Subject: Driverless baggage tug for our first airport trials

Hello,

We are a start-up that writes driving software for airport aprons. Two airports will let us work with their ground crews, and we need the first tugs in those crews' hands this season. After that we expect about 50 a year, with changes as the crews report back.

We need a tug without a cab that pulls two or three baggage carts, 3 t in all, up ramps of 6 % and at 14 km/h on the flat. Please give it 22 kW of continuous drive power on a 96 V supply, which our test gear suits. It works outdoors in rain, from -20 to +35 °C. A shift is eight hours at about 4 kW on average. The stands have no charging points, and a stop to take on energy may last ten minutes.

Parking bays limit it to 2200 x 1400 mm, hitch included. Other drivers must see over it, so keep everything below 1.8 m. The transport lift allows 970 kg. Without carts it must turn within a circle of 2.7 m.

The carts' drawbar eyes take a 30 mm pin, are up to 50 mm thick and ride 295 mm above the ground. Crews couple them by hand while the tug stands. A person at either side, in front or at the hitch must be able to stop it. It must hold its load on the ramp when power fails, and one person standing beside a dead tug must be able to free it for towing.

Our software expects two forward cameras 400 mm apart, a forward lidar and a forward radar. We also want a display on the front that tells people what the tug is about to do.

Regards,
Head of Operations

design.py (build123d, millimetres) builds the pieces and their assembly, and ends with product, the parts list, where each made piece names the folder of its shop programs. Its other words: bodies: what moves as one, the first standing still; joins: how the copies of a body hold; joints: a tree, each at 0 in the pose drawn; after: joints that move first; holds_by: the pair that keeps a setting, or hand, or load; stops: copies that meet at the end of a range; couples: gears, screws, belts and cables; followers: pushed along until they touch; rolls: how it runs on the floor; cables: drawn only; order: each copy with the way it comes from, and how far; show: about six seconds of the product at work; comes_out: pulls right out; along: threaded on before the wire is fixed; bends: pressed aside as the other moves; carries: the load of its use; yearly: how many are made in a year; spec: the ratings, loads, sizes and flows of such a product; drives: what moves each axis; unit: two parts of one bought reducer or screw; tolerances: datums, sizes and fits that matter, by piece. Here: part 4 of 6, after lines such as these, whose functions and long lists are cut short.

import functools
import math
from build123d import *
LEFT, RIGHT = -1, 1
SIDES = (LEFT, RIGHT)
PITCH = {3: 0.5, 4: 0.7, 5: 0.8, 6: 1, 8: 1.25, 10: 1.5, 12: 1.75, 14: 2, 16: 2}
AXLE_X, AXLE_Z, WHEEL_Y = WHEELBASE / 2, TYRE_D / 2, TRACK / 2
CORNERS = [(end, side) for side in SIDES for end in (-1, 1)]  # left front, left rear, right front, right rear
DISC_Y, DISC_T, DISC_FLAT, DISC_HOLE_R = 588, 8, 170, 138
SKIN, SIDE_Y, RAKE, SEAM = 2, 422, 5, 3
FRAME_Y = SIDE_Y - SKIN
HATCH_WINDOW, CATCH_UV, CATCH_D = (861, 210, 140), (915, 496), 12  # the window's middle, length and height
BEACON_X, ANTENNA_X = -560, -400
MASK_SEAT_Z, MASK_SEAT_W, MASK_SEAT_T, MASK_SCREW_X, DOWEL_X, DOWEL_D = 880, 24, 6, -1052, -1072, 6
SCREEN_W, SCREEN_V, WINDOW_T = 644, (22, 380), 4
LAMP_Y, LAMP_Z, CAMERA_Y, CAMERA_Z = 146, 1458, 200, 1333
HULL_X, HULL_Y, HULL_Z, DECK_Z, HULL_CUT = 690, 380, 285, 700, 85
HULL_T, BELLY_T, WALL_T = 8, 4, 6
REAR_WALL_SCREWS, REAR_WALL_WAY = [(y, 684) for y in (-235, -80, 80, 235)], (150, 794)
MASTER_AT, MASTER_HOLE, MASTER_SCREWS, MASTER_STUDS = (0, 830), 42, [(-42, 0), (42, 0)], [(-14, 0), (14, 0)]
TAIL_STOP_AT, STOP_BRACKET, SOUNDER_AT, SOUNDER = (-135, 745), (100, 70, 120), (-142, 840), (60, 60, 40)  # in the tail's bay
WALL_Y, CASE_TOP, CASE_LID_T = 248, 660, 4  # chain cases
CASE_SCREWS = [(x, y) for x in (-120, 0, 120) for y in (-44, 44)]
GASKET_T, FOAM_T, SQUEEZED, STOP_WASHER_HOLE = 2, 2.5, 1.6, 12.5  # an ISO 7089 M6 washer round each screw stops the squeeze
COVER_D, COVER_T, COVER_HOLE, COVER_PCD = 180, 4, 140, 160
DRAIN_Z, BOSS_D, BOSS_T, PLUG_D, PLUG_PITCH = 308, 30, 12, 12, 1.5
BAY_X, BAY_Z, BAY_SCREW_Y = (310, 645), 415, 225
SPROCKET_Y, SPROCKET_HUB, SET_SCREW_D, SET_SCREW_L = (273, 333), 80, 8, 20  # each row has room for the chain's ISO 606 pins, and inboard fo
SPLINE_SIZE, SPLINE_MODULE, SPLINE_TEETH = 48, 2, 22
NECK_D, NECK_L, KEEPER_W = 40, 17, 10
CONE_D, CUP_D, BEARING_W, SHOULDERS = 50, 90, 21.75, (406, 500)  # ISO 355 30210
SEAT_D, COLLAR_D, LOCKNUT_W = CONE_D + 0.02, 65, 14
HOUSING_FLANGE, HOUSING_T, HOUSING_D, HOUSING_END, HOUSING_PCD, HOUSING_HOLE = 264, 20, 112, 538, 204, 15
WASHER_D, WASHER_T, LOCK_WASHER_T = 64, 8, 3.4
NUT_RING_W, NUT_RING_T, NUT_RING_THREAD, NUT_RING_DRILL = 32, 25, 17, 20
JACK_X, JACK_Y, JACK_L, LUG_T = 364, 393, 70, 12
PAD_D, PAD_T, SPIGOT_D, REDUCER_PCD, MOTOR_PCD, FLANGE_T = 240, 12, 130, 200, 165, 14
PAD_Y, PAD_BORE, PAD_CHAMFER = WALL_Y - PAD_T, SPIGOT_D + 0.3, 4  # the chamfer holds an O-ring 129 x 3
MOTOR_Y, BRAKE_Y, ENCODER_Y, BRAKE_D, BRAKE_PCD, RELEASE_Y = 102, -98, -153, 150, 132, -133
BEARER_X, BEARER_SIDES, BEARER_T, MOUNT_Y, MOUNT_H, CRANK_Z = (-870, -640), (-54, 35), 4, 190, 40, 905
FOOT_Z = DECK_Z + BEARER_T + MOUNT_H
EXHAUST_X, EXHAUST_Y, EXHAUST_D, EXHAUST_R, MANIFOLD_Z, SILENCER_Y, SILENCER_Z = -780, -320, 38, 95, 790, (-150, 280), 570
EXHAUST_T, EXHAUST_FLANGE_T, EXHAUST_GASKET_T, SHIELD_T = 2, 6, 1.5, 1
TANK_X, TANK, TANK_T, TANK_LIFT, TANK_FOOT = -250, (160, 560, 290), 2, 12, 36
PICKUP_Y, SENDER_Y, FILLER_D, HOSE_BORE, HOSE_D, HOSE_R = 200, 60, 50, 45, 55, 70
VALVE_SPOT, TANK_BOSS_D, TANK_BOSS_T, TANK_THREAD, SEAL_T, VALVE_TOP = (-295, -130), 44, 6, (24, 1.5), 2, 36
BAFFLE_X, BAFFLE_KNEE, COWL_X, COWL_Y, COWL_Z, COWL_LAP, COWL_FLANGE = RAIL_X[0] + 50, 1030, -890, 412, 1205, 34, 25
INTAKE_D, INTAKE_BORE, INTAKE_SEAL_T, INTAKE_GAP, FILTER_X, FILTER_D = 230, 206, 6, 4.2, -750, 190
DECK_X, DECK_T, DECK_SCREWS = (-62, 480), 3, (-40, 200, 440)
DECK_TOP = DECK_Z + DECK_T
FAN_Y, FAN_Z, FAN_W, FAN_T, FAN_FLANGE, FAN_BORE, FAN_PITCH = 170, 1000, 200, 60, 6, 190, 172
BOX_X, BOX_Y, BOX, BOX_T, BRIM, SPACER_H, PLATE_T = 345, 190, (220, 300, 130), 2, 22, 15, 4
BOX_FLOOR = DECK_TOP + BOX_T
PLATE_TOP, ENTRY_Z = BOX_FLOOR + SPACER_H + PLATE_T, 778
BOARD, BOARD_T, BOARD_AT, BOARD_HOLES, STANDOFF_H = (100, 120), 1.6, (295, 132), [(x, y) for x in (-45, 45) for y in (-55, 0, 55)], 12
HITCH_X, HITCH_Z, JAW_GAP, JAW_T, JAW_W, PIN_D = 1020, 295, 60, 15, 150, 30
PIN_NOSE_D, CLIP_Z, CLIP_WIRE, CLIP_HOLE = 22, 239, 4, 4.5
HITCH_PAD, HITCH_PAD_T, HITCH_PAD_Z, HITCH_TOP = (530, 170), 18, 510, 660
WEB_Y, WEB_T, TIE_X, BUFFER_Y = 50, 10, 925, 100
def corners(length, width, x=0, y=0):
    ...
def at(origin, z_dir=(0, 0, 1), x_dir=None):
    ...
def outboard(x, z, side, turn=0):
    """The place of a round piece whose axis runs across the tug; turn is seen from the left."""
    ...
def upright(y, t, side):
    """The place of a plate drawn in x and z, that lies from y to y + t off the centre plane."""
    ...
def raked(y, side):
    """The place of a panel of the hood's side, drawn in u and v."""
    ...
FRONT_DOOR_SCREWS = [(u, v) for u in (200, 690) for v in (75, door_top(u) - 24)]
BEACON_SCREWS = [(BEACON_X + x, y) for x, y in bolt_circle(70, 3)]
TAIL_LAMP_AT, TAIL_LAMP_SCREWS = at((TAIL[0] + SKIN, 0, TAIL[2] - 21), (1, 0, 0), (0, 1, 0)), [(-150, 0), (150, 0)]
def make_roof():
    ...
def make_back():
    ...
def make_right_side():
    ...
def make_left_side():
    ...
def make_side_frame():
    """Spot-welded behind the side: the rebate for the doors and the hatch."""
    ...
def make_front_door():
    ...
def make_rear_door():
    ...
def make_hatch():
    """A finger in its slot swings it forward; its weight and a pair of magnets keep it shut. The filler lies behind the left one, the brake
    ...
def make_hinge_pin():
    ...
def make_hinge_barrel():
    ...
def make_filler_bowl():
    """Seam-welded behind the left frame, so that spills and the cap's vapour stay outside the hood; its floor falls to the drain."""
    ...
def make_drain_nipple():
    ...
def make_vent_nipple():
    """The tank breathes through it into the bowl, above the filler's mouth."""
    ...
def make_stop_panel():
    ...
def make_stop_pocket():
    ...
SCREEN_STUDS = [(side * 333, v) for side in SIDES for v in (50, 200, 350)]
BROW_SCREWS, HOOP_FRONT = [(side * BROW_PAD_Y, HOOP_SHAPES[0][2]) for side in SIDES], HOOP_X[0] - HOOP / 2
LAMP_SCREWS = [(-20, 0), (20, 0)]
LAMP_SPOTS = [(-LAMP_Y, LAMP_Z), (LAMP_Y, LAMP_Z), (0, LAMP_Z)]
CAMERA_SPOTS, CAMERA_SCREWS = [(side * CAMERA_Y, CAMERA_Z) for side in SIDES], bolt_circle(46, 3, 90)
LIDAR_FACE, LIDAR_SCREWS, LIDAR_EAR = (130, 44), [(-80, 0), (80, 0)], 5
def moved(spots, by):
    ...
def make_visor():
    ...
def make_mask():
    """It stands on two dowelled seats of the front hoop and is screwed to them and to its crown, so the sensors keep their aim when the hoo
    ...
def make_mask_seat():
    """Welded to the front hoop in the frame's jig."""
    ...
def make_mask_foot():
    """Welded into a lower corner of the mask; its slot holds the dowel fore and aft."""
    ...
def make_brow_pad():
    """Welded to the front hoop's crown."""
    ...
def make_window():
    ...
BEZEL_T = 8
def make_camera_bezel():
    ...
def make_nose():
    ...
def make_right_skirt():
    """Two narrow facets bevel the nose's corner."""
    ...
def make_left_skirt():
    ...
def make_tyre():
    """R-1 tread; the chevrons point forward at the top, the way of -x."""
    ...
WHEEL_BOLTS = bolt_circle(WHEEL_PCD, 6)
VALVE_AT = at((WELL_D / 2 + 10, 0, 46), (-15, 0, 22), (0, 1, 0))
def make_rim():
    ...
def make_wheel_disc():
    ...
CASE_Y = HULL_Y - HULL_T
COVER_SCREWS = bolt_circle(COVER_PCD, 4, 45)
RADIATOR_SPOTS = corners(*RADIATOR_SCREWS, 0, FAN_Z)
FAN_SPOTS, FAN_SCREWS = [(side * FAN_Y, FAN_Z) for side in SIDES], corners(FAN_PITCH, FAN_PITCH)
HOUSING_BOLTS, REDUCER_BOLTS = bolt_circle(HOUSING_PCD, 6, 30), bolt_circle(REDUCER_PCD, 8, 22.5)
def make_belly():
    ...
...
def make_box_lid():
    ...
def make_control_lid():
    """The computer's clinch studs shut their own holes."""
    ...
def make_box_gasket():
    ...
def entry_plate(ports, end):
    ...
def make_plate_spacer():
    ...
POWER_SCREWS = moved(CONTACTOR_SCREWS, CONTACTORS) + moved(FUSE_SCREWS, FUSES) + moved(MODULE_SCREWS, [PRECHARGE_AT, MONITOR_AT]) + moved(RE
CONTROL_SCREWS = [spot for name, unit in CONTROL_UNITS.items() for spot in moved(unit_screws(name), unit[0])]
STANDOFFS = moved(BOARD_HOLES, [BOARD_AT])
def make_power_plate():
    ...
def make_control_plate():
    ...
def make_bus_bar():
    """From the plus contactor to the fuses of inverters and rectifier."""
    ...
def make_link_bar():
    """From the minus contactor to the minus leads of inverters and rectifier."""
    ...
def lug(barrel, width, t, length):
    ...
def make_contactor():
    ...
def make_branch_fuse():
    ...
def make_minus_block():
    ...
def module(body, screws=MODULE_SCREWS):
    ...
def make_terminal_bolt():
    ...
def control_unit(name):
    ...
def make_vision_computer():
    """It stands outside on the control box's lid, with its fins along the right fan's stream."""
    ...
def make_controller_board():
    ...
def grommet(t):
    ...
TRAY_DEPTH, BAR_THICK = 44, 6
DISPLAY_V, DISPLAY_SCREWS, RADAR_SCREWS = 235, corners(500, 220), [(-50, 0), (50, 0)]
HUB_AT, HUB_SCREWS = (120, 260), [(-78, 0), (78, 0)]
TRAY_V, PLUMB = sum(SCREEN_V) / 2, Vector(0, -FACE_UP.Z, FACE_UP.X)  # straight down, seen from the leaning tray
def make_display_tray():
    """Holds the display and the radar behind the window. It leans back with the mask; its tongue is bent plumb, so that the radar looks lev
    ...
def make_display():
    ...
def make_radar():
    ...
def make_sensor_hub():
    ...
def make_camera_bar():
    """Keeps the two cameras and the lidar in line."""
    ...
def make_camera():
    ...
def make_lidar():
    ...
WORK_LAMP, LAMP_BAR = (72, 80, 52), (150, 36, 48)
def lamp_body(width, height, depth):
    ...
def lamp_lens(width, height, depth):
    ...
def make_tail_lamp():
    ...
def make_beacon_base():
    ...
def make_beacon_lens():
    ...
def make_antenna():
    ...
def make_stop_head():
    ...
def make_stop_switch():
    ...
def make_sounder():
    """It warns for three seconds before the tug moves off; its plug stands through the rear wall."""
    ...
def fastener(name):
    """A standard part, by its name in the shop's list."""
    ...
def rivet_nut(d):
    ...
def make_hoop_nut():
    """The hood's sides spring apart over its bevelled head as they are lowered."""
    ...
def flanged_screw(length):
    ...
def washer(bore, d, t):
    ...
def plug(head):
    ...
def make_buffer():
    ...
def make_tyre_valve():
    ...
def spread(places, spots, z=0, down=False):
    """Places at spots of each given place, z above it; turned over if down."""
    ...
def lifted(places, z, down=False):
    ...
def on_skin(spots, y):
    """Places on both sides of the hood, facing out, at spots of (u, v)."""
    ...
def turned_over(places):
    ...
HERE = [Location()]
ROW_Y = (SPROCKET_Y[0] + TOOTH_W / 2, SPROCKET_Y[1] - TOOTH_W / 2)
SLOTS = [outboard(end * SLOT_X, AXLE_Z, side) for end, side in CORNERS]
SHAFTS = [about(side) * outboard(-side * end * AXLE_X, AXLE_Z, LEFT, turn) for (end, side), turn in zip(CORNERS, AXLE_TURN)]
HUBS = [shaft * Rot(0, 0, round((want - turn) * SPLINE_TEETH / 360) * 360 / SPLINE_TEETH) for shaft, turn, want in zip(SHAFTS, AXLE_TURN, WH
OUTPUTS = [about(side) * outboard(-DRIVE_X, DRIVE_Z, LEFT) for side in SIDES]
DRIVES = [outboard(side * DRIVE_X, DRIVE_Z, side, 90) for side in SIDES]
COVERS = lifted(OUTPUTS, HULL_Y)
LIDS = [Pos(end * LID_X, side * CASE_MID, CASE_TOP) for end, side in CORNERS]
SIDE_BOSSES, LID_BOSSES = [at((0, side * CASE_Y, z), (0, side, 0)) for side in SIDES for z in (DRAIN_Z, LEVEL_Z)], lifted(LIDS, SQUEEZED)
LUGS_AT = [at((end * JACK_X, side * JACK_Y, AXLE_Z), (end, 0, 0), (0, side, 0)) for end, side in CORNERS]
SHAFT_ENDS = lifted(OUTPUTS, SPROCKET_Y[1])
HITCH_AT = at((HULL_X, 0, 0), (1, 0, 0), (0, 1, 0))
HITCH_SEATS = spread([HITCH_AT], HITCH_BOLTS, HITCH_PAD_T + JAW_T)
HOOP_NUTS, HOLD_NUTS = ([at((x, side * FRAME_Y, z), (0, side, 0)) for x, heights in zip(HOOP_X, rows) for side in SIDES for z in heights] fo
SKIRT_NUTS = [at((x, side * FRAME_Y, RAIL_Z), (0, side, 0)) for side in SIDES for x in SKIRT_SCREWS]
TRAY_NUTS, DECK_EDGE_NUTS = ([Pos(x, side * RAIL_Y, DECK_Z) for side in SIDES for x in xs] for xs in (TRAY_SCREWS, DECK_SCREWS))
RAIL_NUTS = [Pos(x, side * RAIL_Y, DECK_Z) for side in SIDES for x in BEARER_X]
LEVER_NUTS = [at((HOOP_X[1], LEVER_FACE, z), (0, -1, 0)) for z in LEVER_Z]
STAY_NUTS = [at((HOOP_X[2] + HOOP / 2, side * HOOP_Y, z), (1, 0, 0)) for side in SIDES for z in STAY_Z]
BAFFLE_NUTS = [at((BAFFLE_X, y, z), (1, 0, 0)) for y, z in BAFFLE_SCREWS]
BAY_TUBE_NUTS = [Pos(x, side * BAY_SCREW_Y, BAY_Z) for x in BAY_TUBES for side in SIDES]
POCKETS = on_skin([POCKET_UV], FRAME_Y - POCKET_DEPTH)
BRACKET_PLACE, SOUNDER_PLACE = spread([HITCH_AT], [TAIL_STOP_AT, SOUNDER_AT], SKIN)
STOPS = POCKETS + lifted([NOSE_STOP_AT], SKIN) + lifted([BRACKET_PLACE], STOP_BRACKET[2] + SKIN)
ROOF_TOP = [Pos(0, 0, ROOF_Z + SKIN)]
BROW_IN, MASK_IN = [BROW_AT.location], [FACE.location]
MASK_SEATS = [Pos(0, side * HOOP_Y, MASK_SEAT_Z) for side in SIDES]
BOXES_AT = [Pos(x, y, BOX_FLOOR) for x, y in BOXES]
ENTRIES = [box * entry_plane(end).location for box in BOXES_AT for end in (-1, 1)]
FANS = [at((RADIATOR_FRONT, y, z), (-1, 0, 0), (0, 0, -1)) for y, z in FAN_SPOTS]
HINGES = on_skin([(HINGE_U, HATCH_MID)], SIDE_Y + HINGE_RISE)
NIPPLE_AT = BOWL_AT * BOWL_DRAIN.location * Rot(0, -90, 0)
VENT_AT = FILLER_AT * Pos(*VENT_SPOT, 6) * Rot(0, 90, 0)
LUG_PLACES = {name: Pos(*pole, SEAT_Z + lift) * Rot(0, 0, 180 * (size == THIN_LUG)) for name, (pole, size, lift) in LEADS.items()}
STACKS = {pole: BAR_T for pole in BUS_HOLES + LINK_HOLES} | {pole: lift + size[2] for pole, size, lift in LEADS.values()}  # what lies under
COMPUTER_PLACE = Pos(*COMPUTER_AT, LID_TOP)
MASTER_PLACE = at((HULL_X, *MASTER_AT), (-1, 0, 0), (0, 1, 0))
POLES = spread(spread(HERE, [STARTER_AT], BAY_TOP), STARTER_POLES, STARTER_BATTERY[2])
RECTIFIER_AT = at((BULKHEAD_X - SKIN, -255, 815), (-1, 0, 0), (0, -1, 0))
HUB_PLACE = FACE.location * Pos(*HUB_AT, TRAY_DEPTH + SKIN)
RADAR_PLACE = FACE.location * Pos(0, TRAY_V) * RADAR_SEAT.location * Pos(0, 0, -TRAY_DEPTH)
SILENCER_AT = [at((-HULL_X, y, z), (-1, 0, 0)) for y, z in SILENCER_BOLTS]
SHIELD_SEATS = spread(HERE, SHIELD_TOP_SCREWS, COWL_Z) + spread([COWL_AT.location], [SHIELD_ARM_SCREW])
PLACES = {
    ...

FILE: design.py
    "Set screw": [shaft * at((NECK_D / 2 + SET_SCREW_L, 0, KEEPER_Y), (1, 0, 0)) for shaft in SHAFTS],
    "End washer": SHAFT_ENDS,
    "Lock washer": lifted(SHAFT_ENDS, WASHER_T) + HITCH_SEATS,
    "End bolt": lifted(SHAFT_ENDS, WASHER_T + LOCK_WASHER_T),
    "Nut ring": lifted(SLOTS, CASE_Y - NUT_RING_T),
    "Housing washer": spread(SLOTS, HOUSING_BOLTS, HULL_Y + HOUSING_T),
    "Housing bolt": spread(SLOTS, HOUSING_BOLTS, HULL_Y + HOUSING_T + LOCK_WASHER_T),
    "Jack screw": lifted(LUGS_AT, AXLE_X - HOUSING_FLANGE / 2 - JACK_X - JACK_L, True),
    "Jack nut": turned_over(LUGS_AT),
    "Drive sprocket": OUTPUTS,
    "Short chain": lifted(OUTPUTS, ROW_Y[0]),
    "Long chain": lifted(OUTPUTS, ROW_Y[1]),
    "Reducer O-ring": lifted(DRIVES, PAD_Y + 1.3),
    "Reducer case": DRIVES,
    "Reducer output": OUTPUTS,
    "Reducer input": DRIVES,
    "Reducer bolt": spread(DRIVES, REDUCER_BOLTS, PAD_Y - FLANGE_T, True),
    "Motor stator": DRIVES,
    "Motor rotor": DRIVES,
    "Motor screw": spread(DRIVES, MOTOR_BOLTS, MOTOR_Y - FLANGE_T, True),
    "Brake": DRIVES,
    "Brake disc": DRIVES,
    "Brake screw": spread(DRIVES, BRAKE_SCREWS, ENCODER_Y, True),
    "Encoder": DRIVES,
    "Encoder screw": spread(DRIVES, ENCODER_SCREWS, ENCODER_Y - 4, True),
    **{name: [LEVER_AT] for name in ("Release lever", "Release handle", "Lever switch", "Switch plunger")},
    "Lever switch screw": spread([LEVER_AT], LIMIT_SCREWS, LIMIT_W / 2),
    "Lever screw": lifted(LEVER_NUTS, LEVER_EAR),
    "Cover gasket": COVERS,
    "Cover washer": spread(COVERS, COVER_SCREWS),
    "Cover": lifted(COVERS, SQUEEZED),
    "Cover screw": spread(COVERS, COVER_SCREWS, SQUEEZED + COVER_T),
    "Case gasket": LIDS,
    "Lid washer": spread(LIDS, CASE_SCREWS),
    "Case lid": lifted(LIDS, SQUEEZED),
    "Lid screw": spread(LIDS, CASE_SCREWS, SQUEEZED + CASE_LID_T),
    "Drain plug": lifted(SIDE_BOSSES, BOSS_T),
    "Breather": lifted(LID_BOSSES, BOSS_T),
    "Rim": lifted(HUBS, WHEEL_Y),
    "Tyre": [outboard(end * AXLE_X, AXLE_Z, RIGHT) * Pos(0, 0, side * WHEEL_Y) for end, side in CORNERS],
    "Tyre valve": [place * VALVE_AT for place in lifted(HUBS, WHEEL_Y)],
    "Wheel disc": lifted(HUBS, DISC_Y),
    "Wheel bolt": spread(HUBS, WHEEL_BOLTS, DISC_Y + DISC_T),
    "Hitch plate": lifted([HITCH_AT], HITCH_PAD_T),
    "Jaw": [Pos(HITCH_X, 0, z) for z in JAW_Z],
    "Jaw tie": [at((TIE_X, 0, HITCH_Z), (1, 0, 0), (0, 1, 0))],
    "Hitch web": [upright(WEB_Y, WEB_T, side) for side in SIDES],
    "Hitch bolt": lifted(HITCH_SEATS, LOCK_WASHER_T),
    "Buffer": [at((TIE_X + JAW_T, side * BUFFER_Y, HITCH_Z), (1, 0, 0)) for side in SIDES],
    "Hitch pin": [Pos(HITCH_X, 0, 0)],
    "Spring clip": [Pos(HITCH_X, 0, CLIP_Z)],
    "Battery pack": HERE,
    "Pack bolt": lifted(BAY_TUBE_NUTS[4:], EAR_T),
    "Bay tray": HERE,
    "Bay nut": spread(HERE, BAY_NUTS, BAY_Z, True),
    "Bay tray bolt": lifted(BAY_TUBE_NUTS[:4], SKIN),
    "Starter battery": spread(HERE, [STARTER_AT], BAY_TOP),
    "Battery clamp": spread(HERE, [STARTER_AT], BAY_TOP),
    "Pole fuse": lifted(POLES[:1], -14),
    "Converter": spread(HERE, [CONVERTER_AT], BAY_TOP),
    "Brake resistor": spread(HERE, [RESISTOR_AT], BAY_TOP),
    "Bay screw": spread(HERE, BAY_NUTS[:2], BAY_TOP + CLAMP_GAP + SKIN) + spread(HERE, BAY_NUTS[2:], BAY_TOP + 3),
    "Silencer": HERE,
    "Exhaust pipe": HERE,
    "Exhaust flange": lifted(HERE, EXHAUST_FACE - EXHAUST_FLANGE_T),
    "Exhaust gasket": lifted(HERE, EXHAUST_FACE),
    "Heat shield": HERE,
    "Silencer bolt": lifted(SILENCER_AT, -BELLY_T, True),
    "Silencer nut": lifted(SILENCER_AT, 5),
    "Manifold bolt": spread(HERE, MANIFOLD_BOLTS, EXHAUST_FACE - EXHAUST_FLANGE_T, True),
    "Engine bearer": [Pos(x, 0, DECK_Z) for x in BEARER_X],
    "Bearer nut": spread([COWL_AT.location], COWL_FEET + CLOSER_FEET, -BEARER_T, True),
    "Bearer bolt": lifted(RAIL_NUTS, BEARER_T),
    "Engine mount": spread(HERE, MOUNTS, DECK_Z + BEARER_T),
    "Mount bolt": spread(HERE, MOUNTS, DECK_Z, True),
    "Engine bolt": spread(HERE, MOUNTS, FOOT_Z + 10),
    "Engine": HERE,
    "Generator": HERE,
    "Generator screw": spread([ENGINE_FACE.location], GENERATOR_SCREWS, GENERATOR_T),
    "Air baffle": HERE,
    "Baffle nut": spread(HERE, COWL_SCREWS, COWL_Z - SKIN, True),
    "Intake seal": [at((BAFFLE_X + SKIN, 0, CRANK_Z), (1, 0, 0))],
    "Baffle screw": lifted(BAFFLE_NUTS, SKIN),
    "Engine cowl": HERE,
    "Cowl grommet": spread([COWL_AT.location], COWL_WAYS),
    "Cowl screw": spread([COWL_AT.location], COWL_FEET, SKIN) + spread(HERE, COWL_SCREWS, COWL_Z + SKIN),
    "Cowl closer": [COWL_AT.location],
    "Closer screw": spread([COWL_AT.location], CLOSER_FEET, SKIN),
    "Generator seal": spread([COWL_AT.location], [(0, CRANK_Z)]),
    "Filter seal": [Pos(FILTER_X, 0, COWL_Z)],
    "Left strip": HERE,
    "Right strip": HERE,
    "Baffle flap": [at((BAFFLE_X + SKIN, 0, 0), (1, 0, 0), (0, 1, 0))],
    "Riser shield": HERE,
    "Shield nut": lifted(SHIELD_SEATS, SKIN),
    "Shield screw": lifted(SHIELD_SEATS, -SHIELD_T, True),
    "Bulkhead": HERE,
    "Bulkhead nut": spread(HERE, TANK_SCREWS, DECK_Z, True) + spread([BULKHEAD_AT.location], RECTIFIER_SCREWS),
    "Bulkhead grommet": spread([BULKHEAD_AT.location], BULKHEAD_WAYS, -SKIN) + spread([HITCH_AT], [REAR_WALL_WAY, TAIL_STOP_AT]),
    "Rectifier": [RECTIFIER_AT],
    "Rectifier screw": spread([RECTIFIER_AT], corners(170, 120), 3),
    "Master switch": [MASTER_PLACE],
    "Switch screw": spread([MASTER_PLACE, SOUNDER_PLACE], MASTER_SCREWS, -SKIN, True),
    "Switch nut": spread([MASTER_PLACE, SOUNDER_PLACE], MASTER_SCREWS, 3),
    "Tank shell": [Pos(TANK_X, 0, TANK_Z)],
    "Tank top": [Pos(TANK_X, 0, TANK_Z)],
    "Tank end": [Pos(TANK_X, 0, TANK_Z) * Rot(0, 0, side * 90) for side in SIDES],
    "Filler neck": [NECK_AT],
    "Tank boss": spread(HERE, TANK_BOSSES, TANK_TOP),
    "Sender seal": spread(HERE, TANK_BOSSES, FITTING_Z - (SEAL_T + SQUEEZED) / 2),
    "Level sender": spread(HERE, TANK_BOSSES[:1], FITTING_Z),
    "Vent valve": spread(HERE, TANK_BOSSES[1:], FITTING_Z),
    "Fuel pickup": [Pos(TANK_X, PICKUP_Y, TANK_TOP)],
    "Tank screw": spread(HERE, TANK_SCREWS, DECK_Z + SKIN + TANK_T),
    "Rail screw": lifted(TRAY_NUTS, SKIN) + lifted(DECK_EDGE_NUTS, DECK_T),
    "Deck": HERE,
    "Deck nut": spread(HERE, DECK_NUTS, DECK_Z, True),
    "Deck grommet": spread(HERE, DECK_WAYS, DECK_Z),
    "Inverter": spread(HERE, INVERTERS, DECK_TOP),
    "Deck screw": spread(HERE, DECK_NUTS, DECK_TOP + 3),
    "Radiator": HERE,
    "Radiator screw": spread([HITCH_AT], RADIATOR_SPOTS, SKIN),
    "Fan": FANS,
    "Fan screw": spread(FANS, FAN_SCREWS, FAN_T),
    "Box": BOXES_AT,
    "Box nut": spread(BOXES_AT, LID_SCREWS, BOX[2] - BOX_T, True),
    "Plate spacer": spread(BOXES_AT, BOX_SPACERS),
    "Box screw": spread(BOXES_AT, BOX_SPACERS, DECK_Z - BOX_FLOOR, True),
    "Power front entry": ENTRIES[0:1],
    "Power rear entry": ENTRIES[1:2],
    "Control front entry": ENTRIES[2:3],
    "Control rear entry": ENTRIES[3:4],
    "Entry screw": spread(ENTRIES, ENTRY_SCREWS, -BOX_T, True),
    "Power plate": lifted(HERE, PLATE_TOP - PLATE_T),
    "Control plate": lifted(HERE, PLATE_TOP - PLATE_T),
    "Plate screw": spread(BOXES_AT, BOX_SPACERS, PLATE_TOP - BOX_FLOOR),
    "Contactor": spread(HERE, CONTACTORS, PLATE_TOP),
    "Inverter fuse": spread(HERE, FUSES[:2], PLATE_TOP),
    "Rectifier fuse": spread(HERE, FUSES[2:], PLATE_TOP),
    "Precharge unit": spread(HERE, [PRECHARGE_AT], PLATE_TOP),
    "Insulation monitor": spread(HERE, [MONITOR_AT], PLATE_TOP),
    "Minus block": spread(HERE, [RETURN_AT], PLATE_TOP),
    "Converter relay": spread(HERE, [FEEDER_AT], PLATE_TOP),
    "Bus bar": lifted(HERE, SEAT_Z),
    "Link bar": lifted(HERE, SEAT_Z),
    **{name: [LUG_PLACES[lead] for lead in LEADS if LEADS[lead][1] == size] for name, size in (("Cable lug", THIN_LUG), ("Pack lug", THICK_LUG))},
    "Terminal bolt": [Pos(x, y, SEAT_Z + height) for (x, y), height in STACKS.items()],
    **{name: spread(HERE, unit[0], PLATE_TOP) for name, unit in CONTROL_UNITS.items()},
    "Unit screw": spread(HERE, POWER_SCREWS + CONTROL_SCREWS, PLATE_TOP + 3),
    "Standoff": spread(HERE, STANDOFFS, PLATE_TOP - PLATE_T),
    "Controller board": spread(HERE, [BOARD_AT], PLATE_TOP - PLATE_T + STANDOFF_H),
    "Board screw": spread(HERE, STANDOFFS, PLATE_TOP - PLATE_T + STANDOFF_H + BOARD_T),
    "Box gasket": lifted(BOXES_AT, BOX[2] - (FOAM_T - SQUEEZED) / 2),
    "Box washer": spread(BOXES_AT, LID_SCREWS, BOX[2]),
    "Box lid": lifted(BOXES_AT[:1], BOX[2] + SQUEEZED),
    "Control lid": lifted(BOXES_AT[1:], BOX[2] + SQUEEZED),
    "Computer stud": spread([COMPUTER_PLACE], COMPUTER_STUDS, -BOX_T),
    "Vision computer": [COMPUTER_PLACE],
    "Computer nut": spread([COMPUTER_PLACE], COMPUTER_STUDS, 3),
    "Box lid screw": spread(BOXES_AT, LID_SCREWS, BOX[2] + SQUEEZED + BOX_T),
    "Rear wall": HERE,
    "Stop bracket": [BRACKET_PLACE],
    "Sounder": [SOUNDER_PLACE],
    "Rear wall screw": spread([HITCH_AT], REAR_WALL_SCREWS, SKIN) + lifted(STAY_NUTS, SKIN),
    "Nose": HERE,
    "Left skirt": HERE,
    "Right skirt": HERE,
    "Skirt screw": lifted(SKIRT_NUTS, SKIN),
    "Mask": HERE,
    "Mask foot": MASK_SEATS,
    "Mask screw": spread(MASK_SEATS, [(MASK_SCREW_X, 0)], -MASK_SEAT_T, True),
    "Brow screw": spread(BROW_IN, BROW_SCREWS, -SKIN, True),
    "Visor": HERE,
    "Screen stud": spread(MASK_IN, SCREEN_STUDS, -SKIN),
    "Window": MASK_IN,
    "Display tray": spread(MASK_IN, [(0, TRAY_V)]),
    "Screen nut": spread(MASK_IN, SCREEN_STUDS, WINDOW_T + SKIN),
    "Display": spread(MASK_IN, [(0, DISPLAY_V)]),
    "Radar": [RADAR_PLACE],
    "Display screw": spread(MASK_IN, moved(DISPLAY_SCREWS, [(0, DISPLAY_V)]), TRAY_DEPTH + SKIN) + spread([RADAR_PLACE], RADAR_SCREWS, TRAY_DEPTH + SKIN),
    "Sensor hub": [HUB_PLACE],
    "Hub nut": spread([HUB_PLACE], HUB_SCREWS, -SKIN, True),
    "Hub screw": spread([HUB_PLACE], HUB_SCREWS, 3),
    "Camera bar": BROW_IN,
    "Camera": spread(BROW_IN, CAMERA_SPOTS),
    "Camera bezel": [place * Rot(0, 180, 0) for place in spread(BROW_IN, CAMERA_SPOTS, -SKIN)],
    "Camera screw": spread(BROW_IN, moved(CAMERA_SCREWS, CAMERA_SPOTS), -SKIN - BEZEL_T, True),
    "Lidar": spread(BROW_IN, [(0, CAMERA_Z)]),
    "Lidar screw": spread(BROW_IN, moved(LIDAR_SCREWS, [(0, CAMERA_Z)]), BAR_THICK + LIDAR_EAR),
    "Work lamp": spread(BROW_IN, LAMP_SPOTS[:2], -SKIN),
    "Work lamp lens": spread(BROW_IN, LAMP_SPOTS[:2], -SKIN),
    "Lamp bar": spread(BROW_IN, LAMP_SPOTS[2:], -SKIN),
    "Lamp bar lens": spread(BROW_IN, LAMP_SPOTS[2:], -SKIN),
    "Lamp screw": spread(BROW_IN, moved(LAMP_SCREWS, LAMP_SPOTS)),
    "Roof": HERE,
    "Back": HERE,
    "Left side": HERE,
    "Right side": HERE,
    "Side frame": [raked(FRAME_Y, side) for side in SIDES],
    "Stop panel": [raked(SIDE_Y, side) for side in SIDES],
    "Stop pocket": POCKETS,
    "Filler bowl": [BOWL_AT],
    "Drain nipple": [NIPPLE_AT],
    "Vent nipple": [VENT_AT],
    "Filler head": [FILLER_AT],
    "Filler hose": HERE,
    "Hose clip": lifted([FILLER_AT], -(SPIGOT_L + HOSE_GAP) / 2) + [NECK_AT * Pos(0, 0, (SPIGOT_L + HOSE_GAP) / 2) * Rot(0, 0, 90)],
    "Filler cap": lifted([FILLER_AT], FILLER_L),
    "Stop button": STOPS,
    "Stop switch": STOPS,
    "Door nut": turned_over(on_skin(FRONT_DOOR_SCREWS, FRAME_Y)),
    "Front door": [raked(SIDE_Y, side) for side in SIDES],
    "Rear door": [raked(SIDE_Y, side) for side in SIDES],
    "Hatch": [raked(SIDE_Y, side) for side in SIDES],
    "Hinge pin": HINGES,
    "Hinge barrel": HINGES,
    "Hatch magnet": on_skin([CATCH_UV], FRAME_Y) + on_skin([CATCH_UV], SIDE_Y),  # two in the frames, two in the hatches
    "Door screw": on_skin(FRONT_DOOR_SCREWS, SIDE_Y + SKIN),
    "Hood screw": lifted(HOOP_NUTS, 2 * SKIN) + lifted(HOLD_NUTS, SKIN),
    "Beacon": spread(ROOF_TOP, [(BEACON_X, 0)]),
    "Beacon lens": spread(ROOF_TOP, [(BEACON_X, 0)]),
    "Beacon screw": spread(ROOF_TOP, BEACON_SCREWS, -SKIN, True),
    "Antenna": spread(ROOF_TOP, [(ANTENNA_X, 0)]),
    "Antenna nut": spread(ROOF_TOP, [(ANTENNA_X, 0)], -SKIN, True),
    "Tail lamp": [TAIL_LAMP_AT],
    "Tail lamp screw": spread([TAIL_LAMP_AT], TAIL_LAMP_SCREWS, -SKIN, True),
}

# Screws without a lock washer, jam nut or nylon nut are set with medium thread locker, which also seals those of the chain cases' lids and covers; it is not drawn
STANDARD = {
    "End bolt": "ISO4017 M16x35", "Set screw": "ISO4026 M8x20", "Housing bolt": "ISO4017 M14x45", "Wheel bolt": "ISO4017 M14x25", "Hitch bolt": "ISO4017 M16x35",
    "Jack screw": f"ISO4017 M12x{JACK_L}", "Jack nut": "ISO4032 M12", "Housing O-ring": "ORING 150x3", "Reducer O-ring": "ORING 129x3",
    "Reducer bolt": "ISO4017 M10x25", "Motor screw": "ISO4762 M10x25", "Brake screw": "ISO4762 M6x65", "Encoder screw": "ISO4762 M4x10",
    "Cover screw": "ISO4017 M6x12", "Lid screw": "ISO4017 M6x12", "Lever screw": "ISO4762 M6x16", "Rail screw": "ISO4017 M6x16", "Rear wall screw": "ISO4017 M6x16",
    "Cover washer": "ISO7089 M6", "Lid washer": "ISO7089 M6", "Box washer": "ISO7089 M6",
    "Pack bolt": "ISO4017 M8x20", "Bay tray bolt": "ISO4017 M8x20", "Bearer bolt": "ISO4017 M8x20", "Silencer bolt": "ISO4017 M8x20", "Silencer nut": "ISO4032 M8",
    "Manifold bolt": "ISO4017 M8x20", "Mount bolt": "ISO4017 M10x16", "Engine bolt": "ISO4017 M10x20", "Generator screw": "ISO4762 M8x35",
    "Bay nut": "CLINCH M6", "Bulkhead nut": "CLINCH M6", "Deck nut": "CLINCH M6", "Door nut": "CLINCH M6", "Box nut": "CLINCH M6", "Hub nut": "CLINCH M4",
    "Bearer nut": "CLINCH M6", "Baffle nut": "CLINCH M6", "Baffle screw": "ISO4017 M6x16", "Cowl screw": "ISO4017 M6x12",
    "Bay screw": "ISO4017 M6x12", "Rectifier screw": "ISO4017 M6x12", "Switch screw": "ISO7380 M5x12", "Switch nut": "ISO7040 M5", "Tank screw": "ISO4017 M6x12", "Deck screw": "ISO4017 M6x12",
    "Box screw": "ISO4017 M6x12", "Plate screw": "ISO4762 M6x10", "Radiator screw": "ISO4017 M6x12", "Fan screw": "ISO4762 M5x70",
    "Entry screw": "ISO4762 M5x12", "Unit screw": "ISO4762 M4x8", "Box lid screw": "ISO4762 M6x10", "Standoff": "STANDOFF M3x12", "Board screw": "ISO4762 M3x8",
    "Screen stud": "STUD M5x15", "Screen nut": "ISO7040 M5", "Display screw": "ISO4762 M4x10", "Hub screw": "ISO4762 M4x8",
    "Camera screw": "ISO7380 M4x25", "Lidar screw": "ISO4762 M4x10", "Lamp screw": "ISO4762 M5x10", "Beacon screw": "ISO4762 M5x12",
    "Antenna nut": "ISO4032 M16", "Tail lamp screw": "ISO4762 M4x10",
    "Skirt screw": "ISO7380 M6x16", "Door screw": "ISO7380 M6x10", "Hatch magnet": "MAGNET 12x2",
    "Lever switch screw": "ISO4762 M4x35", "Mask dowel": f"ISO2338 {DOWEL_D}x14", "Mask screw": "ISO4017 M6x12", "Computer stud": "STUD M5x15", "Computer nut": "ISO7040 M5",
    "Closer screw": "ISO4017 M6x12", "Shield nut": "CLINCH M6", "Shield screw": "ISO4762 M6x10",
}


def placed(name, piece=None):
    """All copies of a piece; a standard part needs only its name."""
    piece = piece or fastener(STANDARD[name])
    return [place * piece for place in PLACES[name]]


if __name__ == "__main__":
    assembly = Compound(children=[
        *placed("Belly", make_belly()),  # Belly
        *placed("Hull side", make_hull_side()),  # Hull side
        *placed("Case wall", make_case_wall()),  # Case wall
        *placed("Case rim", make_case_rim()),  # Case rim
        *placed("Plug boss", make_plug_boss()),  # Plug boss
        *placed("Reducer pad", make_reducer_pad()),  # Reducer pad
        *placed("Jack lug", make_jack_lug()),  # Jack lug
        *placed("Hitch pad", make_hitch_pad()),  # Hitch pad
        *placed("Bay tube", make_bay_tube()),  # Bay tube
        *placed("Rail", make_rail()),  # Rail
        *placed("Nose tube", make_nose_tube()),  # Nose tube
        *placed("Front hoop", make_front_hoop()),  # Front hoop
        *placed("Middle hoop", make_middle_hoop()),  # Middle hoop
        *placed("Rear hoop", make_rear_hoop()),  # Rear hoop
        *placed("Mask seat", make_mask_seat()),  # Mask seat
        *placed("Brow pad", make_brow_pad()),  # Brow pad
        *placed("Mask dowel"),  # Mask dowel
        *placed("Hoop nut", make_hoop_nut()),  # Hoop nut
        *placed("Rail nut", rivet_nut(6)),  # Rail nut
        *placed("Belly nut", rivet_nut(6)),  # Belly nut
        *placed("Tube nut", rivet_nut(6)),  # Tube nut
        *placed("Belly grommet", grommet(BELLY_T)),  # Belly grommet
        *placed("Frame nut", rivet_nut(8)),  # Frame nut
        *placed("Axle housing", make_axle_housing()),  # Axle housing
        *placed("Bearing cup", make_bearing_cup()),  # Bearing cup
        *placed("Bearing cone", make_bearing_cone()),  # Bearing cone
        *placed("Hub seal", make_hub_seal()),  # Hub seal
        *placed("Housing O-ring"),  # Housing O-ring
        *placed("Axle", make_axle()),  # Axle
        *placed("Locknut", make_locknut()),  # Locknut
        *placed("Axle spacer", make_axle_spacer()),  # Axle spacer
        *placed("Axle sprocket", make_axle_sprocket()),  # Axle sprocket
        *placed("Set screw"),  # Set screw
        *placed("End washer", make_end_washer()),  # End washer
        *placed("Lock washer", washer(17, 25.4, LOCK_WASHER_T)),  # Lock washer
        *placed("End bolt"),  # End bolt
        *placed("Nut ring", make_nut_ring()),  # Nut ring
        *placed("Housing washer", washer(15.2, 30.7, LOCK_WASHER_T)),  # Housing washer
        *placed("Housing bolt"),  # Housing bolt
        *placed("Jack screw"),  # Jack screw
        *placed("Jack nut"),  # Jack nut
        *placed("Drive sprocket", make_drive_sprocket()),  # Drive sprocket
        *placed("Short chain", make_short_chain()),  # Short chain
        *placed("Long chain", make_long_chain()),  # Long chain
        *placed("Reducer O-ring"),  # Reducer O-ring
        *placed("Reducer case", make_reducer_case()),  # Reducer case
        *placed("Reducer output", make_reducer_output()),  # Reducer output
        *placed("Reducer input", make_reducer_input()),  # Reducer input
        *placed("Reducer bolt"),  # Reducer bolt
        *placed("Motor stator", make_motor_stator()),  # Motor stator
        *placed("Motor rotor", make_motor_rotor()),  # Motor rotor
        *placed("Motor screw"),  # Motor screw
        *placed("Brake", make_brake()),  # Brake
        *placed("Brake disc", make_brake_disc()),  # Brake disc
        *placed("Brake screw"),  # Brake screw
        *placed("Encoder", make_encoder()),  # Encoder
        *placed("Encoder screw"),  # Encoder screw
        *placed("Release lever", make_release_lever()),  # Release lever
        *placed("Release handle", make_release_handle()),  # Release handle
        *placed("Lever switch", make_lever_switch()),  # Lever switch
        *placed("Switch plunger", make_switch_plunger()),  # Switch plunger
        *placed("Lever switch screw"),  # Lever switch screw
        *placed("Lever screw"),  # Lever screw
        *placed("Cover gasket", make_cover_gasket()),  # Cover gasket
        *placed("Cover washer"),  # Cover washer
        *placed("Cover", make_cover()),  # Cover
        *placed("Cover screw"),  # Cover screw
        *placed("Case gasket", make_case_gasket()),  # Case gasket
        *placed("Lid washer"),  # Lid washer
        *placed("Case lid", make_case_lid()),  # Case lid
        *placed("Lid screw"),  # Lid screw
        *placed("Drain plug", plug(8)),  # Drain plug
        *placed("Breather", plug(20)),  # Breather
        *placed("Rim", make_rim()),  # Rim
        *placed("Tyre", make_tyre()),  # Tyre
        *placed("Tyre valve", make_tyre_valve()),  # Tyre valve
        *placed("Wheel disc", make_wheel_disc()),  # Wheel disc
        *placed("Wheel bolt"),  # Wheel bolt
        *placed("Hitch plate", make_hitch_plate()),  # Hitch plate
        *placed("Jaw", make_jaw()),  # Jaw
        *placed("Jaw tie", make_jaw_tie()),  # Jaw tie
        *placed("Hitch web", make_hitch_web()),  # Hitch web
        *placed("Hitch bolt"),  # Hitch bolt
        *placed("Buffer", make_buffer()),  # Buffer
        *placed("Hitch pin", make_hitch_pin()),  # Hitch pin
        *placed("Spring clip", make_spring_clip()),  # Spring clip
        *placed("Battery pack", make_battery_pack()),  # Battery pack
        *placed("Pack bolt"),  # Pack bolt
        *placed("Bay tray", make_bay_tray()),  # Bay tray
        *placed("Bay nut"),  # Bay nut
        *placed("Bay tray bolt"),  # Bay tray bolt
        *placed("Starter battery", make_starter_battery()),  # Starter battery
        *placed("Battery clamp", make_battery_clamp()),  # Battery clamp
        *placed("Pole fuse", make_pole_fuse()),  # Pole fuse
        *placed("Converter", make_converter()),  # Converter
        *placed("Brake resistor", make_brake_resistor()),  # Brake resistor
        *placed("Bay screw"),  # Bay screw
        *placed("Silencer", make_silencer()),  # Silencer
        *placed("Exhaust pipe", make_exhaust_pipe()),  # Exhaust pipe
        *placed("Exhaust flange", make_exhaust_flange()),  # Exhaust flange
        *placed("Exhaust gasket", make_exhaust_gasket()),  # Exhaust gasket
        *placed("Heat shield", make_heat_shield()),  # Heat shield
        *placed("Silencer bolt"),  # Silencer bolt
        *placed("Silencer nut"),  # Silencer nut
        *placed("Manifold bolt"),  # Manifold bolt
        *placed("Engine bearer", make_engine_bearer()),  # Engine bearer
        *placed("Bearer nut"),  # Bearer nut
        *placed("Bearer bolt"),  # Bearer bolt
        *placed("Engine mount", make_engine_mount()),  # Engine mount
        *placed("Mount bolt"),  # Mount bolt
        *placed("Engine bolt"),  # Engine bolt
        *placed("Engine", make_engine()),  # Engine
        *placed("Generator", make_generator()),  # Generator
        *placed("Generator screw"),  # Generator screw
        *placed("Air baffle", make_air_baffle()),  # Air baffle
        *placed("Baffle nut"),  # Baffle nut
        *placed("Intake seal", make_intake_seal()),  # Intake seal
        *placed("Baffle screw"),  # Baffle screw
        *placed("Engine cowl", make_engine_cowl()),  # Engine cowl
        *placed("Cowl grommet", grommet(SKIN)),  # Cowl grommet
        *placed("Cowl screw"),  # Cowl screw
        *placed("Cowl closer", make_cowl_closer()),  # Cowl closer
        *placed("Closer screw"),  # Closer screw
        *placed("Generator seal", edge_seal(GENERATOR_D)),  # Generator seal
        *placed("Filter seal", edge_seal(FILTER_D)),  # Filter seal
        *placed("Left strip", make_left_strip()),  # Left strip
        *placed("Right strip", make_right_strip()),  # Right strip
        *placed("Baffle flap", make_baffle_flap()),  # Baffle flap
        *placed("Riser shield", make_riser_shield()),  # Riser shield
        *placed("Shield nut"),  # Shield nut
        *placed("Shield screw"),  # Shield screw
        *placed("Bulkhead", make_bulkhead()),  # Bulkhead
        *placed("Bulkhead nut"),  # Bulkhead nut
        *placed("Bulkhead grommet", grommet(SKIN)),  # Bulkhead grommet
        *placed("Rectifier", make_rectifier()),  # Rectifier
        *placed("Rectifier screw"),  # Rectifier screw
        *placed("Master switch", make_master_switch()),  # Master switch
        *placed("Switch screw"),  # Switch screw
        *placed("Switch nut"),  # Switch nut
        *placed("Tank shell", make_tank_shell()),  # Tank shell
        *placed("Tank top", make_tank_top()),  # Tank top
        *placed("Tank end", make_tank_end()),  # Tank end
        *placed("Filler neck", make_filler_neck()),  # Filler neck
        *placed("Tank boss", make_tank_boss()),  # Tank boss
        *placed("Sender seal", make_sender_seal()),  # Sender seal
        *placed("Level sender", make_level_sender()),  # Level sender
        *placed("Vent valve", make_vent_valve()),  # Vent valve
        *placed("Fuel pickup", make_fuel_pickup()),  # Fuel pickup
        *placed("Tank screw"),  # Tank screw
        *placed("Rail screw"),  # Rail screw
        *placed("Deck", make_deck()),  # Deck
        *placed("Deck nut"),  # Deck nut
        *placed("Deck grommet", grommet(DECK_T)),  # Deck grommet
        *placed("Inverter", make_inverter()),  # Inverter
        *placed("Deck screw"),  # Deck screw
        *placed("Radiator", make_radiator()),  # Radiator
        *placed("Radiator screw"),  # Radiator screw
        *placed("Fan", make_fan()),  # Fan
        *placed("Fan screw"),  # Fan screw
        *placed("Box", make_box()),  # Box
        *placed("Box nut"),  # Box nut
        *placed("Plate spacer", make_plate_spacer()),  # Plate spacer
        *placed("Box screw"),  # Box screw
        *placed("Power front entry", entry_plate(POWER_FRONT, -1)),  # Power front entry
        *placed("Power rear entry", entry_plate(POWER_REAR, 1)),  # Power rear entry
        *placed("Control front entry", entry_plate(CONTROL_FRONT, -1)),  # Control front entry
        *placed("Control rear entry", entry_plate(CONTROL_REAR, 1)),  # Control rear entry
        *placed("Entry screw"),  # Entry screw
        *placed("Power plate", make_power_plate()),  # Power plate
        *placed("Control plate", make_control_plate()),  # Control plate
        *placed("Plate screw"),  # Plate screw
        *placed("Contactor", make_contactor()),  # Contactor
        *placed("Inverter fuse", make_branch_fuse()),  # Inverter fuse
        *placed("Rectifier fuse", make_branch_fuse()),  # Rectifier fuse
        *placed("Precharge unit", module(PRECHARGE)),  # Precharge unit
        *placed("Insulation monitor", module(MONITOR)),  # Insulation monitor
        *placed("Minus block", make_minus_block()),  # Minus block
        *placed("Converter relay", module(FEEDER, FEEDER_SCREWS)),  # Converter relay
        *placed("Bus bar", make_bus_bar()),  # Bus bar
        *placed("Link bar", make_link_bar()),  # Link bar
        *placed("Cable lug", lug(*THIN_LUG)),  # Cable lug
        *placed("Pack lug", lug(*THICK_LUG)),  # Pack lug
        *placed("Terminal bolt", make_terminal_bolt()),  # Terminal bolt
        *placed("Brake contactor", control_unit("Brake contactor")),  # Brake contactor
        *placed("Radio", control_unit("Radio")),  # Radio
        *placed("Fuse block", control_unit("Fuse block")),  # Fuse block
        *placed("Safety relay", control_unit("Safety relay")),  # Safety relay
        *placed("Unit screw"),  # Unit screw
        *placed("Standoff"),  # Standoff
        *placed("Controller board", make_controller_board()),  # Controller board
        *placed("Board screw"),  # Board screw
        *placed("Box gasket", make_box_gasket()),  # Box gasket
        *placed("Box washer"),  # Box washer
        *placed("Box lid", make_box_lid()),  # Box lid
        *placed("Control lid", make_control_lid()),  # Control lid
        *placed("Computer stud"),  # Computer stud
        *placed("Vision computer", make_vision_computer()),  # Vision computer
        *placed("Computer nut"),  # Computer nut
        *placed("Box lid screw"),  # Box lid screw
        *placed("Rear wall", make_rear_wall()),  # Rear wall
        *placed("Stop bracket", make_stop_bracket()),  # Stop bracket
        *placed("Sounder", make_sounder()),  # Sounder
        *placed("Rear wall screw"),  # Rear wall screw
        *placed("Nose", make_nose()),  # Nose
        *placed("Left skirt", make_left_skirt()),  # Left skirt
        *placed("Right skirt", make_right_skirt()),  # Right skirt
        *placed("Skirt screw"),  # Skirt screw
        *placed("Mask", make_mask()),  # Mask
        *placed("Mask foot", make_mask_foot()),  # Mask foot
        *placed("Mask screw"),  # Mask screw
        *placed("Brow screw", flanged_screw(12)),  # Brow screw
        *placed("Visor", make_visor()),  # Visor
        *placed("Screen stud"),  # Screen stud
        *placed("Window", make_window()),  # Window
        *placed("Display tray", make_display_tray()),  # Display tray
        *placed("Screen nut"),  # Screen nut
        *placed("Display", make_display()),  # Display
        *placed("Radar", make_radar()),  # Radar
        *placed("Display screw"),  # Display screw
        *placed("Sensor hub", make_sensor_hub()),  # Sensor hub
        *placed("Hub nut"),  # Hub nut
        *placed("Hub screw"),  # Hub screw
        *placed("Camera bar", make_camera_bar()),  # Camera bar
        *placed("Camera", make_camera()),  # Camera
        *placed("Camera bezel", make_camera_bezel()),  # Camera bezel
        *placed("Camera screw"),  # Camera screw
        *placed("Lidar", make_lidar()),  # Lidar
        *placed("Lidar screw"),  # Lidar screw
        *placed("Work lamp", lamp_body(*WORK_LAMP)),  # Work lamp
        *placed("Work lamp lens", lamp_lens(*WORK_LAMP)),  # Work lamp lens
        *placed("Lamp bar", lamp_body(*LAMP_BAR)),  # Lamp bar
        *placed("Lamp bar lens", lamp_lens(*LAMP_BAR)),  # Lamp bar lens
        *placed("Lamp screw"),  # Lamp screw
        *placed("Roof", make_roof()),  # Roof
        *placed("Back", make_back()),  # Back
        *placed("Left side", make_left_side()),  # Left side
        *placed("Right side", make_right_side()),  # Right side
        *placed("Side frame", make_side_frame()),  # Side frame
        *placed("Stop panel", make_stop_panel()),  # Stop panel
        *placed("Stop pocket", make_stop_pocket()),  # Stop pocket
        *placed("Filler bowl", make_filler_bowl()),  # Filler bowl
        *placed("Drain nipple", make_drain_nipple()),  # Drain nipple
        *placed("Vent nipple", make_vent_nipple()),  # Vent nipple
        *placed("Filler head", make_filler_head()),  # Filler head
        *placed("Filler hose", make_filler_hose()),  # Filler hose
        *placed("Hose clip", make_hose_clip()),  # Hose clip
        *placed("Filler cap", make_filler_cap()),  # Filler cap
        *placed("Stop button", make_stop_head()),  # Stop button
        *placed("Stop switch", make_stop_switch()),  # Stop switch
        *placed("Door nut"),  # Door nut
        *placed("Front door", make_front_door()),  # Front door
        *placed("Rear door", make_rear_door()),  # Rear door
        *placed("Hatch", make_hatch()),  # Hatch
        *placed("Hinge pin", make_hinge_pin()),  # Hinge pin
        *placed("Hinge barrel", make_hinge_barrel()),  # Hinge barrel
        *placed("Hatch magnet"),  # Hatch magnet
        *placed("Door screw"),  # Door screw
        *placed("Hood screw", flanged_screw(16)),  # Hood screw
        *placed("Beacon", make_beacon_base()),  # Beacon
        *placed("Beacon lens", make_beacon_lens()),  # Beacon lens
        *placed("Beacon screw"),  # Beacon screw
        *placed("Antenna", make_antenna()),  # Antenna
        *placed("Antenna nut"),  # Antenna nut
        *placed("Tail lamp", make_tail_lamp()),  # Tail lamp
        *placed("Tail lamp screw"),  # Tail lamp screw
    ])


# ---------------------------------------------------------------- the product

YELLOW, BLACK, BROWN, ZINC, ALUMINIUM, RUBBER = "#f6b300 paint", "#17181c paint", "#5a442c paint", "zinc steel", "aluminium", "black rubber"
S235, S355, DC01, C45, AL5052 = "mild steel S235", "structural steel S355", "steel DC01", "steel C45", "aluminium 5052-H32"
MADE = {
    (S355, BLACK): "Belly, Hull side, Case wall, Case rim, Case lid, Plug boss, Reducer pad, Nut ring, Jack lug, Hitch pad, Hitch plate, Jaw, Jaw tie, Hitch web, Mask seat, Mask foot",
    ("ductile iron", BLACK): "Axle housing",
    (S235, BLACK): "Bay tube, Rail, Nose tube, Front hoop, Middle hoop, Rear hoop, Cover, Engine bearer, Brow pad",
    (DC01, BLACK): "Mask, Visor, Display tray, Bay tray, Bulkhead, Rear wall, Battery clamp, Stop bracket",
    (AL5052, BLACK): "Nose, Left skirt, Right skirt, Stop pocket",
    (AL5052, YELLOW): "Roof, Back, Left side, Right side, Side frame, Stop panel, Front door, Rear door, Hatch, Filler bowl",
    ("aluminium 6061-T6", YELLOW): "Filler head, Drain nipple, Vent nipple",
    (S355, YELLOW): "Wheel disc",
    (S355, ZINC): "End washer, Power plate, Control plate",
    (C45, "blackened steel"): "Axle spacer",
    ("alloy steel 42CrMo4", BROWN): "Axle",
    ("alloy steel 42CrMo4", "blackened steel"): "Hitch pin",
    ("stainless steel 304", "stainless steel"): "Exhaust pipe, Exhaust flange, Heat shield, Riser shield",
    (AL5052, ALUMINIUM): "Deck, Box, Box lid, Tank shell, Tank top, Tank end, Air baffle, Engine cowl, Cowl closer, Control lid, Tank boss",
    ("aluminium 6061-T6", ALUMINIUM): "Filler neck, Camera bar, Camera bezel",
    ("copper", "copper"): "Bus bar, Link bar",
    ("rubber NBR", RUBBER): "Case gasket, Cover gasket",
    ("rubber EPDM", RUBBER): "Baffle flap",
    ("foam", RUBBER): "Box gasket, Intake seal",
    ("acrylic", "#464b54 plastic"): "Window",
    ("FR4", "green plastic"): "Controller board",
}


def thread(d, start, end, spots=((0, 0),), male=False, pitch=None, face=Plane.XY):
    ends = [[list(face.from_local_coords((x, y, z))) for z in (start, end)] for x, y in spots]
    return [{"male": male, "d": d, "pitch": pitch or PITCH[d], "from": a, "to": b} for a, b in ends]


def bought(name, material, finish, grams, threads=(), **more):
    return {"bought": name, "material": material, "finish": finish, "grams": grams, **({"threads": list(threads)} if threads else {}), **more}


BEARING, REDUCER = "tapered roller bearing 30210, 50 x 90 x 21.75", "planetary reducer 15:1, 900 N m peak, output shaft DIN 5480 W48 x 2 x 22"
MOTOR, HINGE = "water-cooled permanent-magnet motor 96 V, 11 kW, 35 N m rated, 60 N m peak, 3000 rpm", "aluminium weld-on hinge 90 x 6"
BRAKE, GENSET = "spring-applied disc brake 46 N m, 12 V 40 W, with release lever for a Bowden cable", "generator set: air-cooled petrol V-twin with fuel pump and permanent-magnet generator, 22 kW"
LEVER, LIMIT_SWITCH = "over-centre latching hand lever for two Bowden cables, with switch cam", "safety limit switch EN 50047, sprung plunger, 2 positive-opening break contacts, M12 plug"
GREY, DARK, PLASTIC = "#8d9298 paint", "#33363b paint", "black plastic"
BOUGHT = {
    "Tyre": bought("tubeless R-1 lug tyre 860 x 210 for a 20 inch rim", "rubber NR", "#26272a rubber", 21000),
    "Rim": bought("wheel rim W7 x 20", S235, YELLOW, 11000),
    "Tyre valve": bought("snap-in tyre valve TR413", "rubber EPDM", RUBBER, 10),
    "Bearing cup": bought(BEARING, "bearing steel 100Cr6", "steel", 190),
    "Bearing cone": bought(BEARING, "bearing steel 100Cr6", "steel", 360),
    "Hub seal": bought("radial shaft seal 65 x 90 x 10", "rubber NBR", RUBBER, 55),
    "Locknut": bought("self-locking bearing nut GUK10, M50 x 1.5", C45, "steel", 180, thread(CONE_D, 0, LOCKNUT_W, pitch=1.5)),
    "Lock washer": bought("wedge-lock washer pair M16, 17 x 25.4 x 3.4", C45, ZINC, 7),
    "Housing washer": bought("wide wedge-lock washer pair M14, 15.2 x 30.7 x 3.4", C45, ZINC, 14),
    "Axle sprocket": bought("sprocket ISO 606 16B-1, 30 teeth, hardened, finish-bored JIS D 2001 48 x 22 x 2, tapped M8", C45, "blackened steel", 6400,
                            thread(SET_SCREW_D, SPROCKET_HUB / 2, SPLINE_SIZE / 2, [(0, KEEPER_Y)], face=Plane.YZ)),
    "Drive sprocket": bought("sprocket ISO 606 for two chains 16B-1, 2 x 15 teeth, hardened, finish-bored DIN 5480 N48 x 2 x 22", C45, "blackened steel", 3300),
    "Short chain": bought("roller chain 16B-1, 54 links", C45, "steel", 3700),
    "Long chain": bought("roller chain 16B-1, 74 links", C45, "steel", 5100),
    "Reducer case": bought(REDUCER, "cast iron", GREY, 14000, thread(10, MOTOR_Y, MOTOR_Y + FLANGE_T, MOTOR_BOLTS)),
    "Reducer output": bought(REDUCER, "alloy steel 42CrMo4", "steel", 7500, thread(16, SPROCKET_Y[1] - 1, SPROCKET_Y[1] - 1 - END_THREAD)),
    "Reducer input": bought(REDUCER, "alloy steel 42CrMo4", "steel", 900),
    "Motor stator": bought(MOTOR, "aluminium A356", DARK, 22000, thread(6, BRAKE_Y, BRAKE_Y + 16, BRAKE_SCREWS)),
    "Motor rotor": bought(MOTOR, C45, "steel", 8500),
    "Brake": bought(BRAKE, S235, GREY, 3800, thread(4, ENCODER_Y, ENCODER_Y + 10, ENCODER_SCREWS)),
    "Brake disc": bought(BRAKE, C45, "steel", 500),
    "Encoder": bought("magnetic sine-cosine encoder, 5 V", "aluminium 6061-T6", PLASTIC, 150),
    "Release lever": bought(LEVER, "aluminium A356", DARK, 600, thread(4, -LIMIT_W / 2, -LIMIT_W / 2 - LIMIT_SEAT_T, LIMIT_SCREWS)),
    "Release handle": bought(LEVER, S235, "#c0281e paint", 450),
    "Lever switch": bought(LIMIT_SWITCH, "PBT-GF30 V0", "yellow plastic", 70),
    "Switch plunger": bought(LIMIT_SWITCH, "acetal (POM)", PLASTIC, 4),
    "Breather": bought("filler plug M12 x 1.5 with breather and sealing ring", "brass C360", "brass", 35, thread(PLUG_D, 0, -BOSS_T, male=True, pitch=PLUG_PITCH)),
    "Drain plug": bought("magnetic drain plug M12 x 1.5 with sealing ring", C45, ZINC, 25, thread(PLUG_D, 0, -BOSS_T, male=True, pitch=PLUG_PITCH)),
    **{name: bought("flush rivet nut M6", S235, ZINC, 4, thread(6, 0, -16)) for name in ("Rail nut", "Belly nut", "Tube nut")},
    "Hoop nut": bought("flat-head rivet nut M6", S235, ZINC, 5, thread(6, 0, -16)),
    "Hood screw": bought("flanged button-head screw ISO 7380-2 M6 x 16", "bolt steel 23MnB4", YELLOW, 5, thread(6, 0, -16, male=True)),
    "Brow screw": bought("flanged button-head screw ISO 7380-2 M6 x 12", "bolt steel 23MnB4", BLACK, 4, thread(6, 0, -12, male=True)),
    "Hinge pin": bought(HINGE, "aluminium 6061-T6", YELLOW, 4),
    "Hinge barrel": bought(HINGE, "aluminium 6061-T6", YELLOW, 2),
    "Frame nut": bought("flush rivet nut M8", S235, ZINC, 6, thread(8, 0, -16)),
    "Buffer": bought("rubber buffer 50 x 45 with M10 stud", "rubber NR", RUBBER, 140, thread(10, 0, -14, male=True)),
    "Spring clip": bought("R-clip, wire 4, for a pin of 20 to 25", "spring steel", ZINC, 19, flexible=True),
    "Battery pack": bought("lithium iron phosphate pack 96 V 65 Ah, 430 A peak, with 400 A fuse, service disconnect, protection, heater, thermistors and CAN", S235, "#2f4f7a paint", 62000),
    "Starter battery": bought("sealed lead-acid starter battery 12 V 32 Ah, size U1", "PP", PLASTIC, 8500),
    "Pole fuse": bought("battery pole clamp with two fuses, 200 A and 60 A, 58 V", "PBT-GF30 V0", "red plastic", 180),
    "Master switch": bought("sealed, ignition-protected battery master switch 12 V 150 A", "PBT-GF30 V0", "red plastic", 240),
    "Converter": bought("isolated DC converter 96 V to 13.8 V, 600 W", "aluminium 6063-T6", ALUMINIUM, 1600),
    "Brake resistor": bought("braking resistor 0.45 ohm, 22 kW for 10 s, with a thermal cut-out of 2 break contacts", "aluminium 6063-T6", ALUMINIUM, 5500),
    "Engine": bought(GENSET, "aluminium A380", GREY, 52000, thread(8, MANIFOLD_Z, MANIFOLD_Z + 12, MANIFOLD_BOLTS) + thread(8, 0, -20, GENERATOR_SCREWS, face=ENGINE_FACE)),
    "Generator": bought(GENSET, "aluminium A356", DARK, 34000),
    "Engine mount": bought("rubber mount 50 x 40, M10 both ends", "rubber NR", RUBBER, 170, thread(10, 0, 14) + thread(10, MOUNT_H, MOUNT_H - 14)),
    "Silencer": bought("silencer 130 x 430 with spark arrester and brackets", "stainless steel 304", "stainless steel", 4200),
    "Exhaust gasket": bought("exhaust gasket 38, two bolts, graphite on a steel core", "stainless steel 304", "stainless steel", 20),
    **{f"{name} seal": bought(f"clip-on edge seal for 2 mm sheet with a hollow bulb of 12, cut to {length}", "rubber EPDM", RUBBER, length // 10) for name, length in (("Generator", 900), ("Filter", 650))},
    **{f"{name} strip": bought("self-adhesive hollow D-strip 14 x 14, cut to 1250", "rubber EPDM", RUBBER, 70) for name in ("Left", "Right")},
    "Rectifier": bought("water-cooled generator controller: rectifier 96 V 260 A with 250 A brake chopper and CAN", "aluminium 6063-T6", ALUMINIUM, 4200),
    "Filler cap": bought("vented expanding fuel cap 41", "rubber NBR", "#c0281e plastic", 70),
    "Filler hose": bought("petrol filler hose, 60 degree elbow, 45 x 55", "rubber NBR", RUBBER, 220),
    "Hose clip": bought("worm-drive hose clip DIN 3017, 40 to 60 x 12", "stainless steel 304", "stainless steel", 25),
    "Sender seal": bought("flat fuel seal 24 x 34 x 2", "rubber NBR", RUBBER, 2),
    "Level sender": bought("screw-in reed fuel level sender 280, M24 x 1.5, 12 V", "stainless steel 304", "stainless steel", 160, thread(TANK_THREAD[0], 0, -10, male=True, pitch=TANK_THREAD[1])),
    "Vent valve": bought("fill-limit and roll-over vent valve M24 x 1.5 with flame gauze, for a 12 hose", "acetal (POM)", PLASTIC, 30, thread(TANK_THREAD[0], 0, -10, male=True, pitch=TANK_THREAD[1])),
    "Fuel pickup": bought("weld-in fuel pickup 10 x 320", "aluminium 6061-T6", ALUMINIUM, 50),
    **{name: bought("grommet 30 x 40 x 2", "rubber NBR", RUBBER, 8) for name in ("Bulkhead grommet", "Cowl grommet")},
    "Belly grommet": bought("grommet 30 x 40 x 4", "rubber NBR", RUBBER, 9),
    "Deck grommet": bought("grommet 30 x 40 x 3", "rubber EPDM", RUBBER, 8),
    "Inverter": bought("water-cooled traction inverter 96 V, 200 A rated, 350 A peak, with CAN and safe torque off", "aluminium 6063-T6", ALUMINIUM, 4200),
    "Fan": bought("sealed axial fan 200 x 200 x 60, 12 V 60 W, 900 m3/h", "PBT-GF30", PLASTIC, 1100),
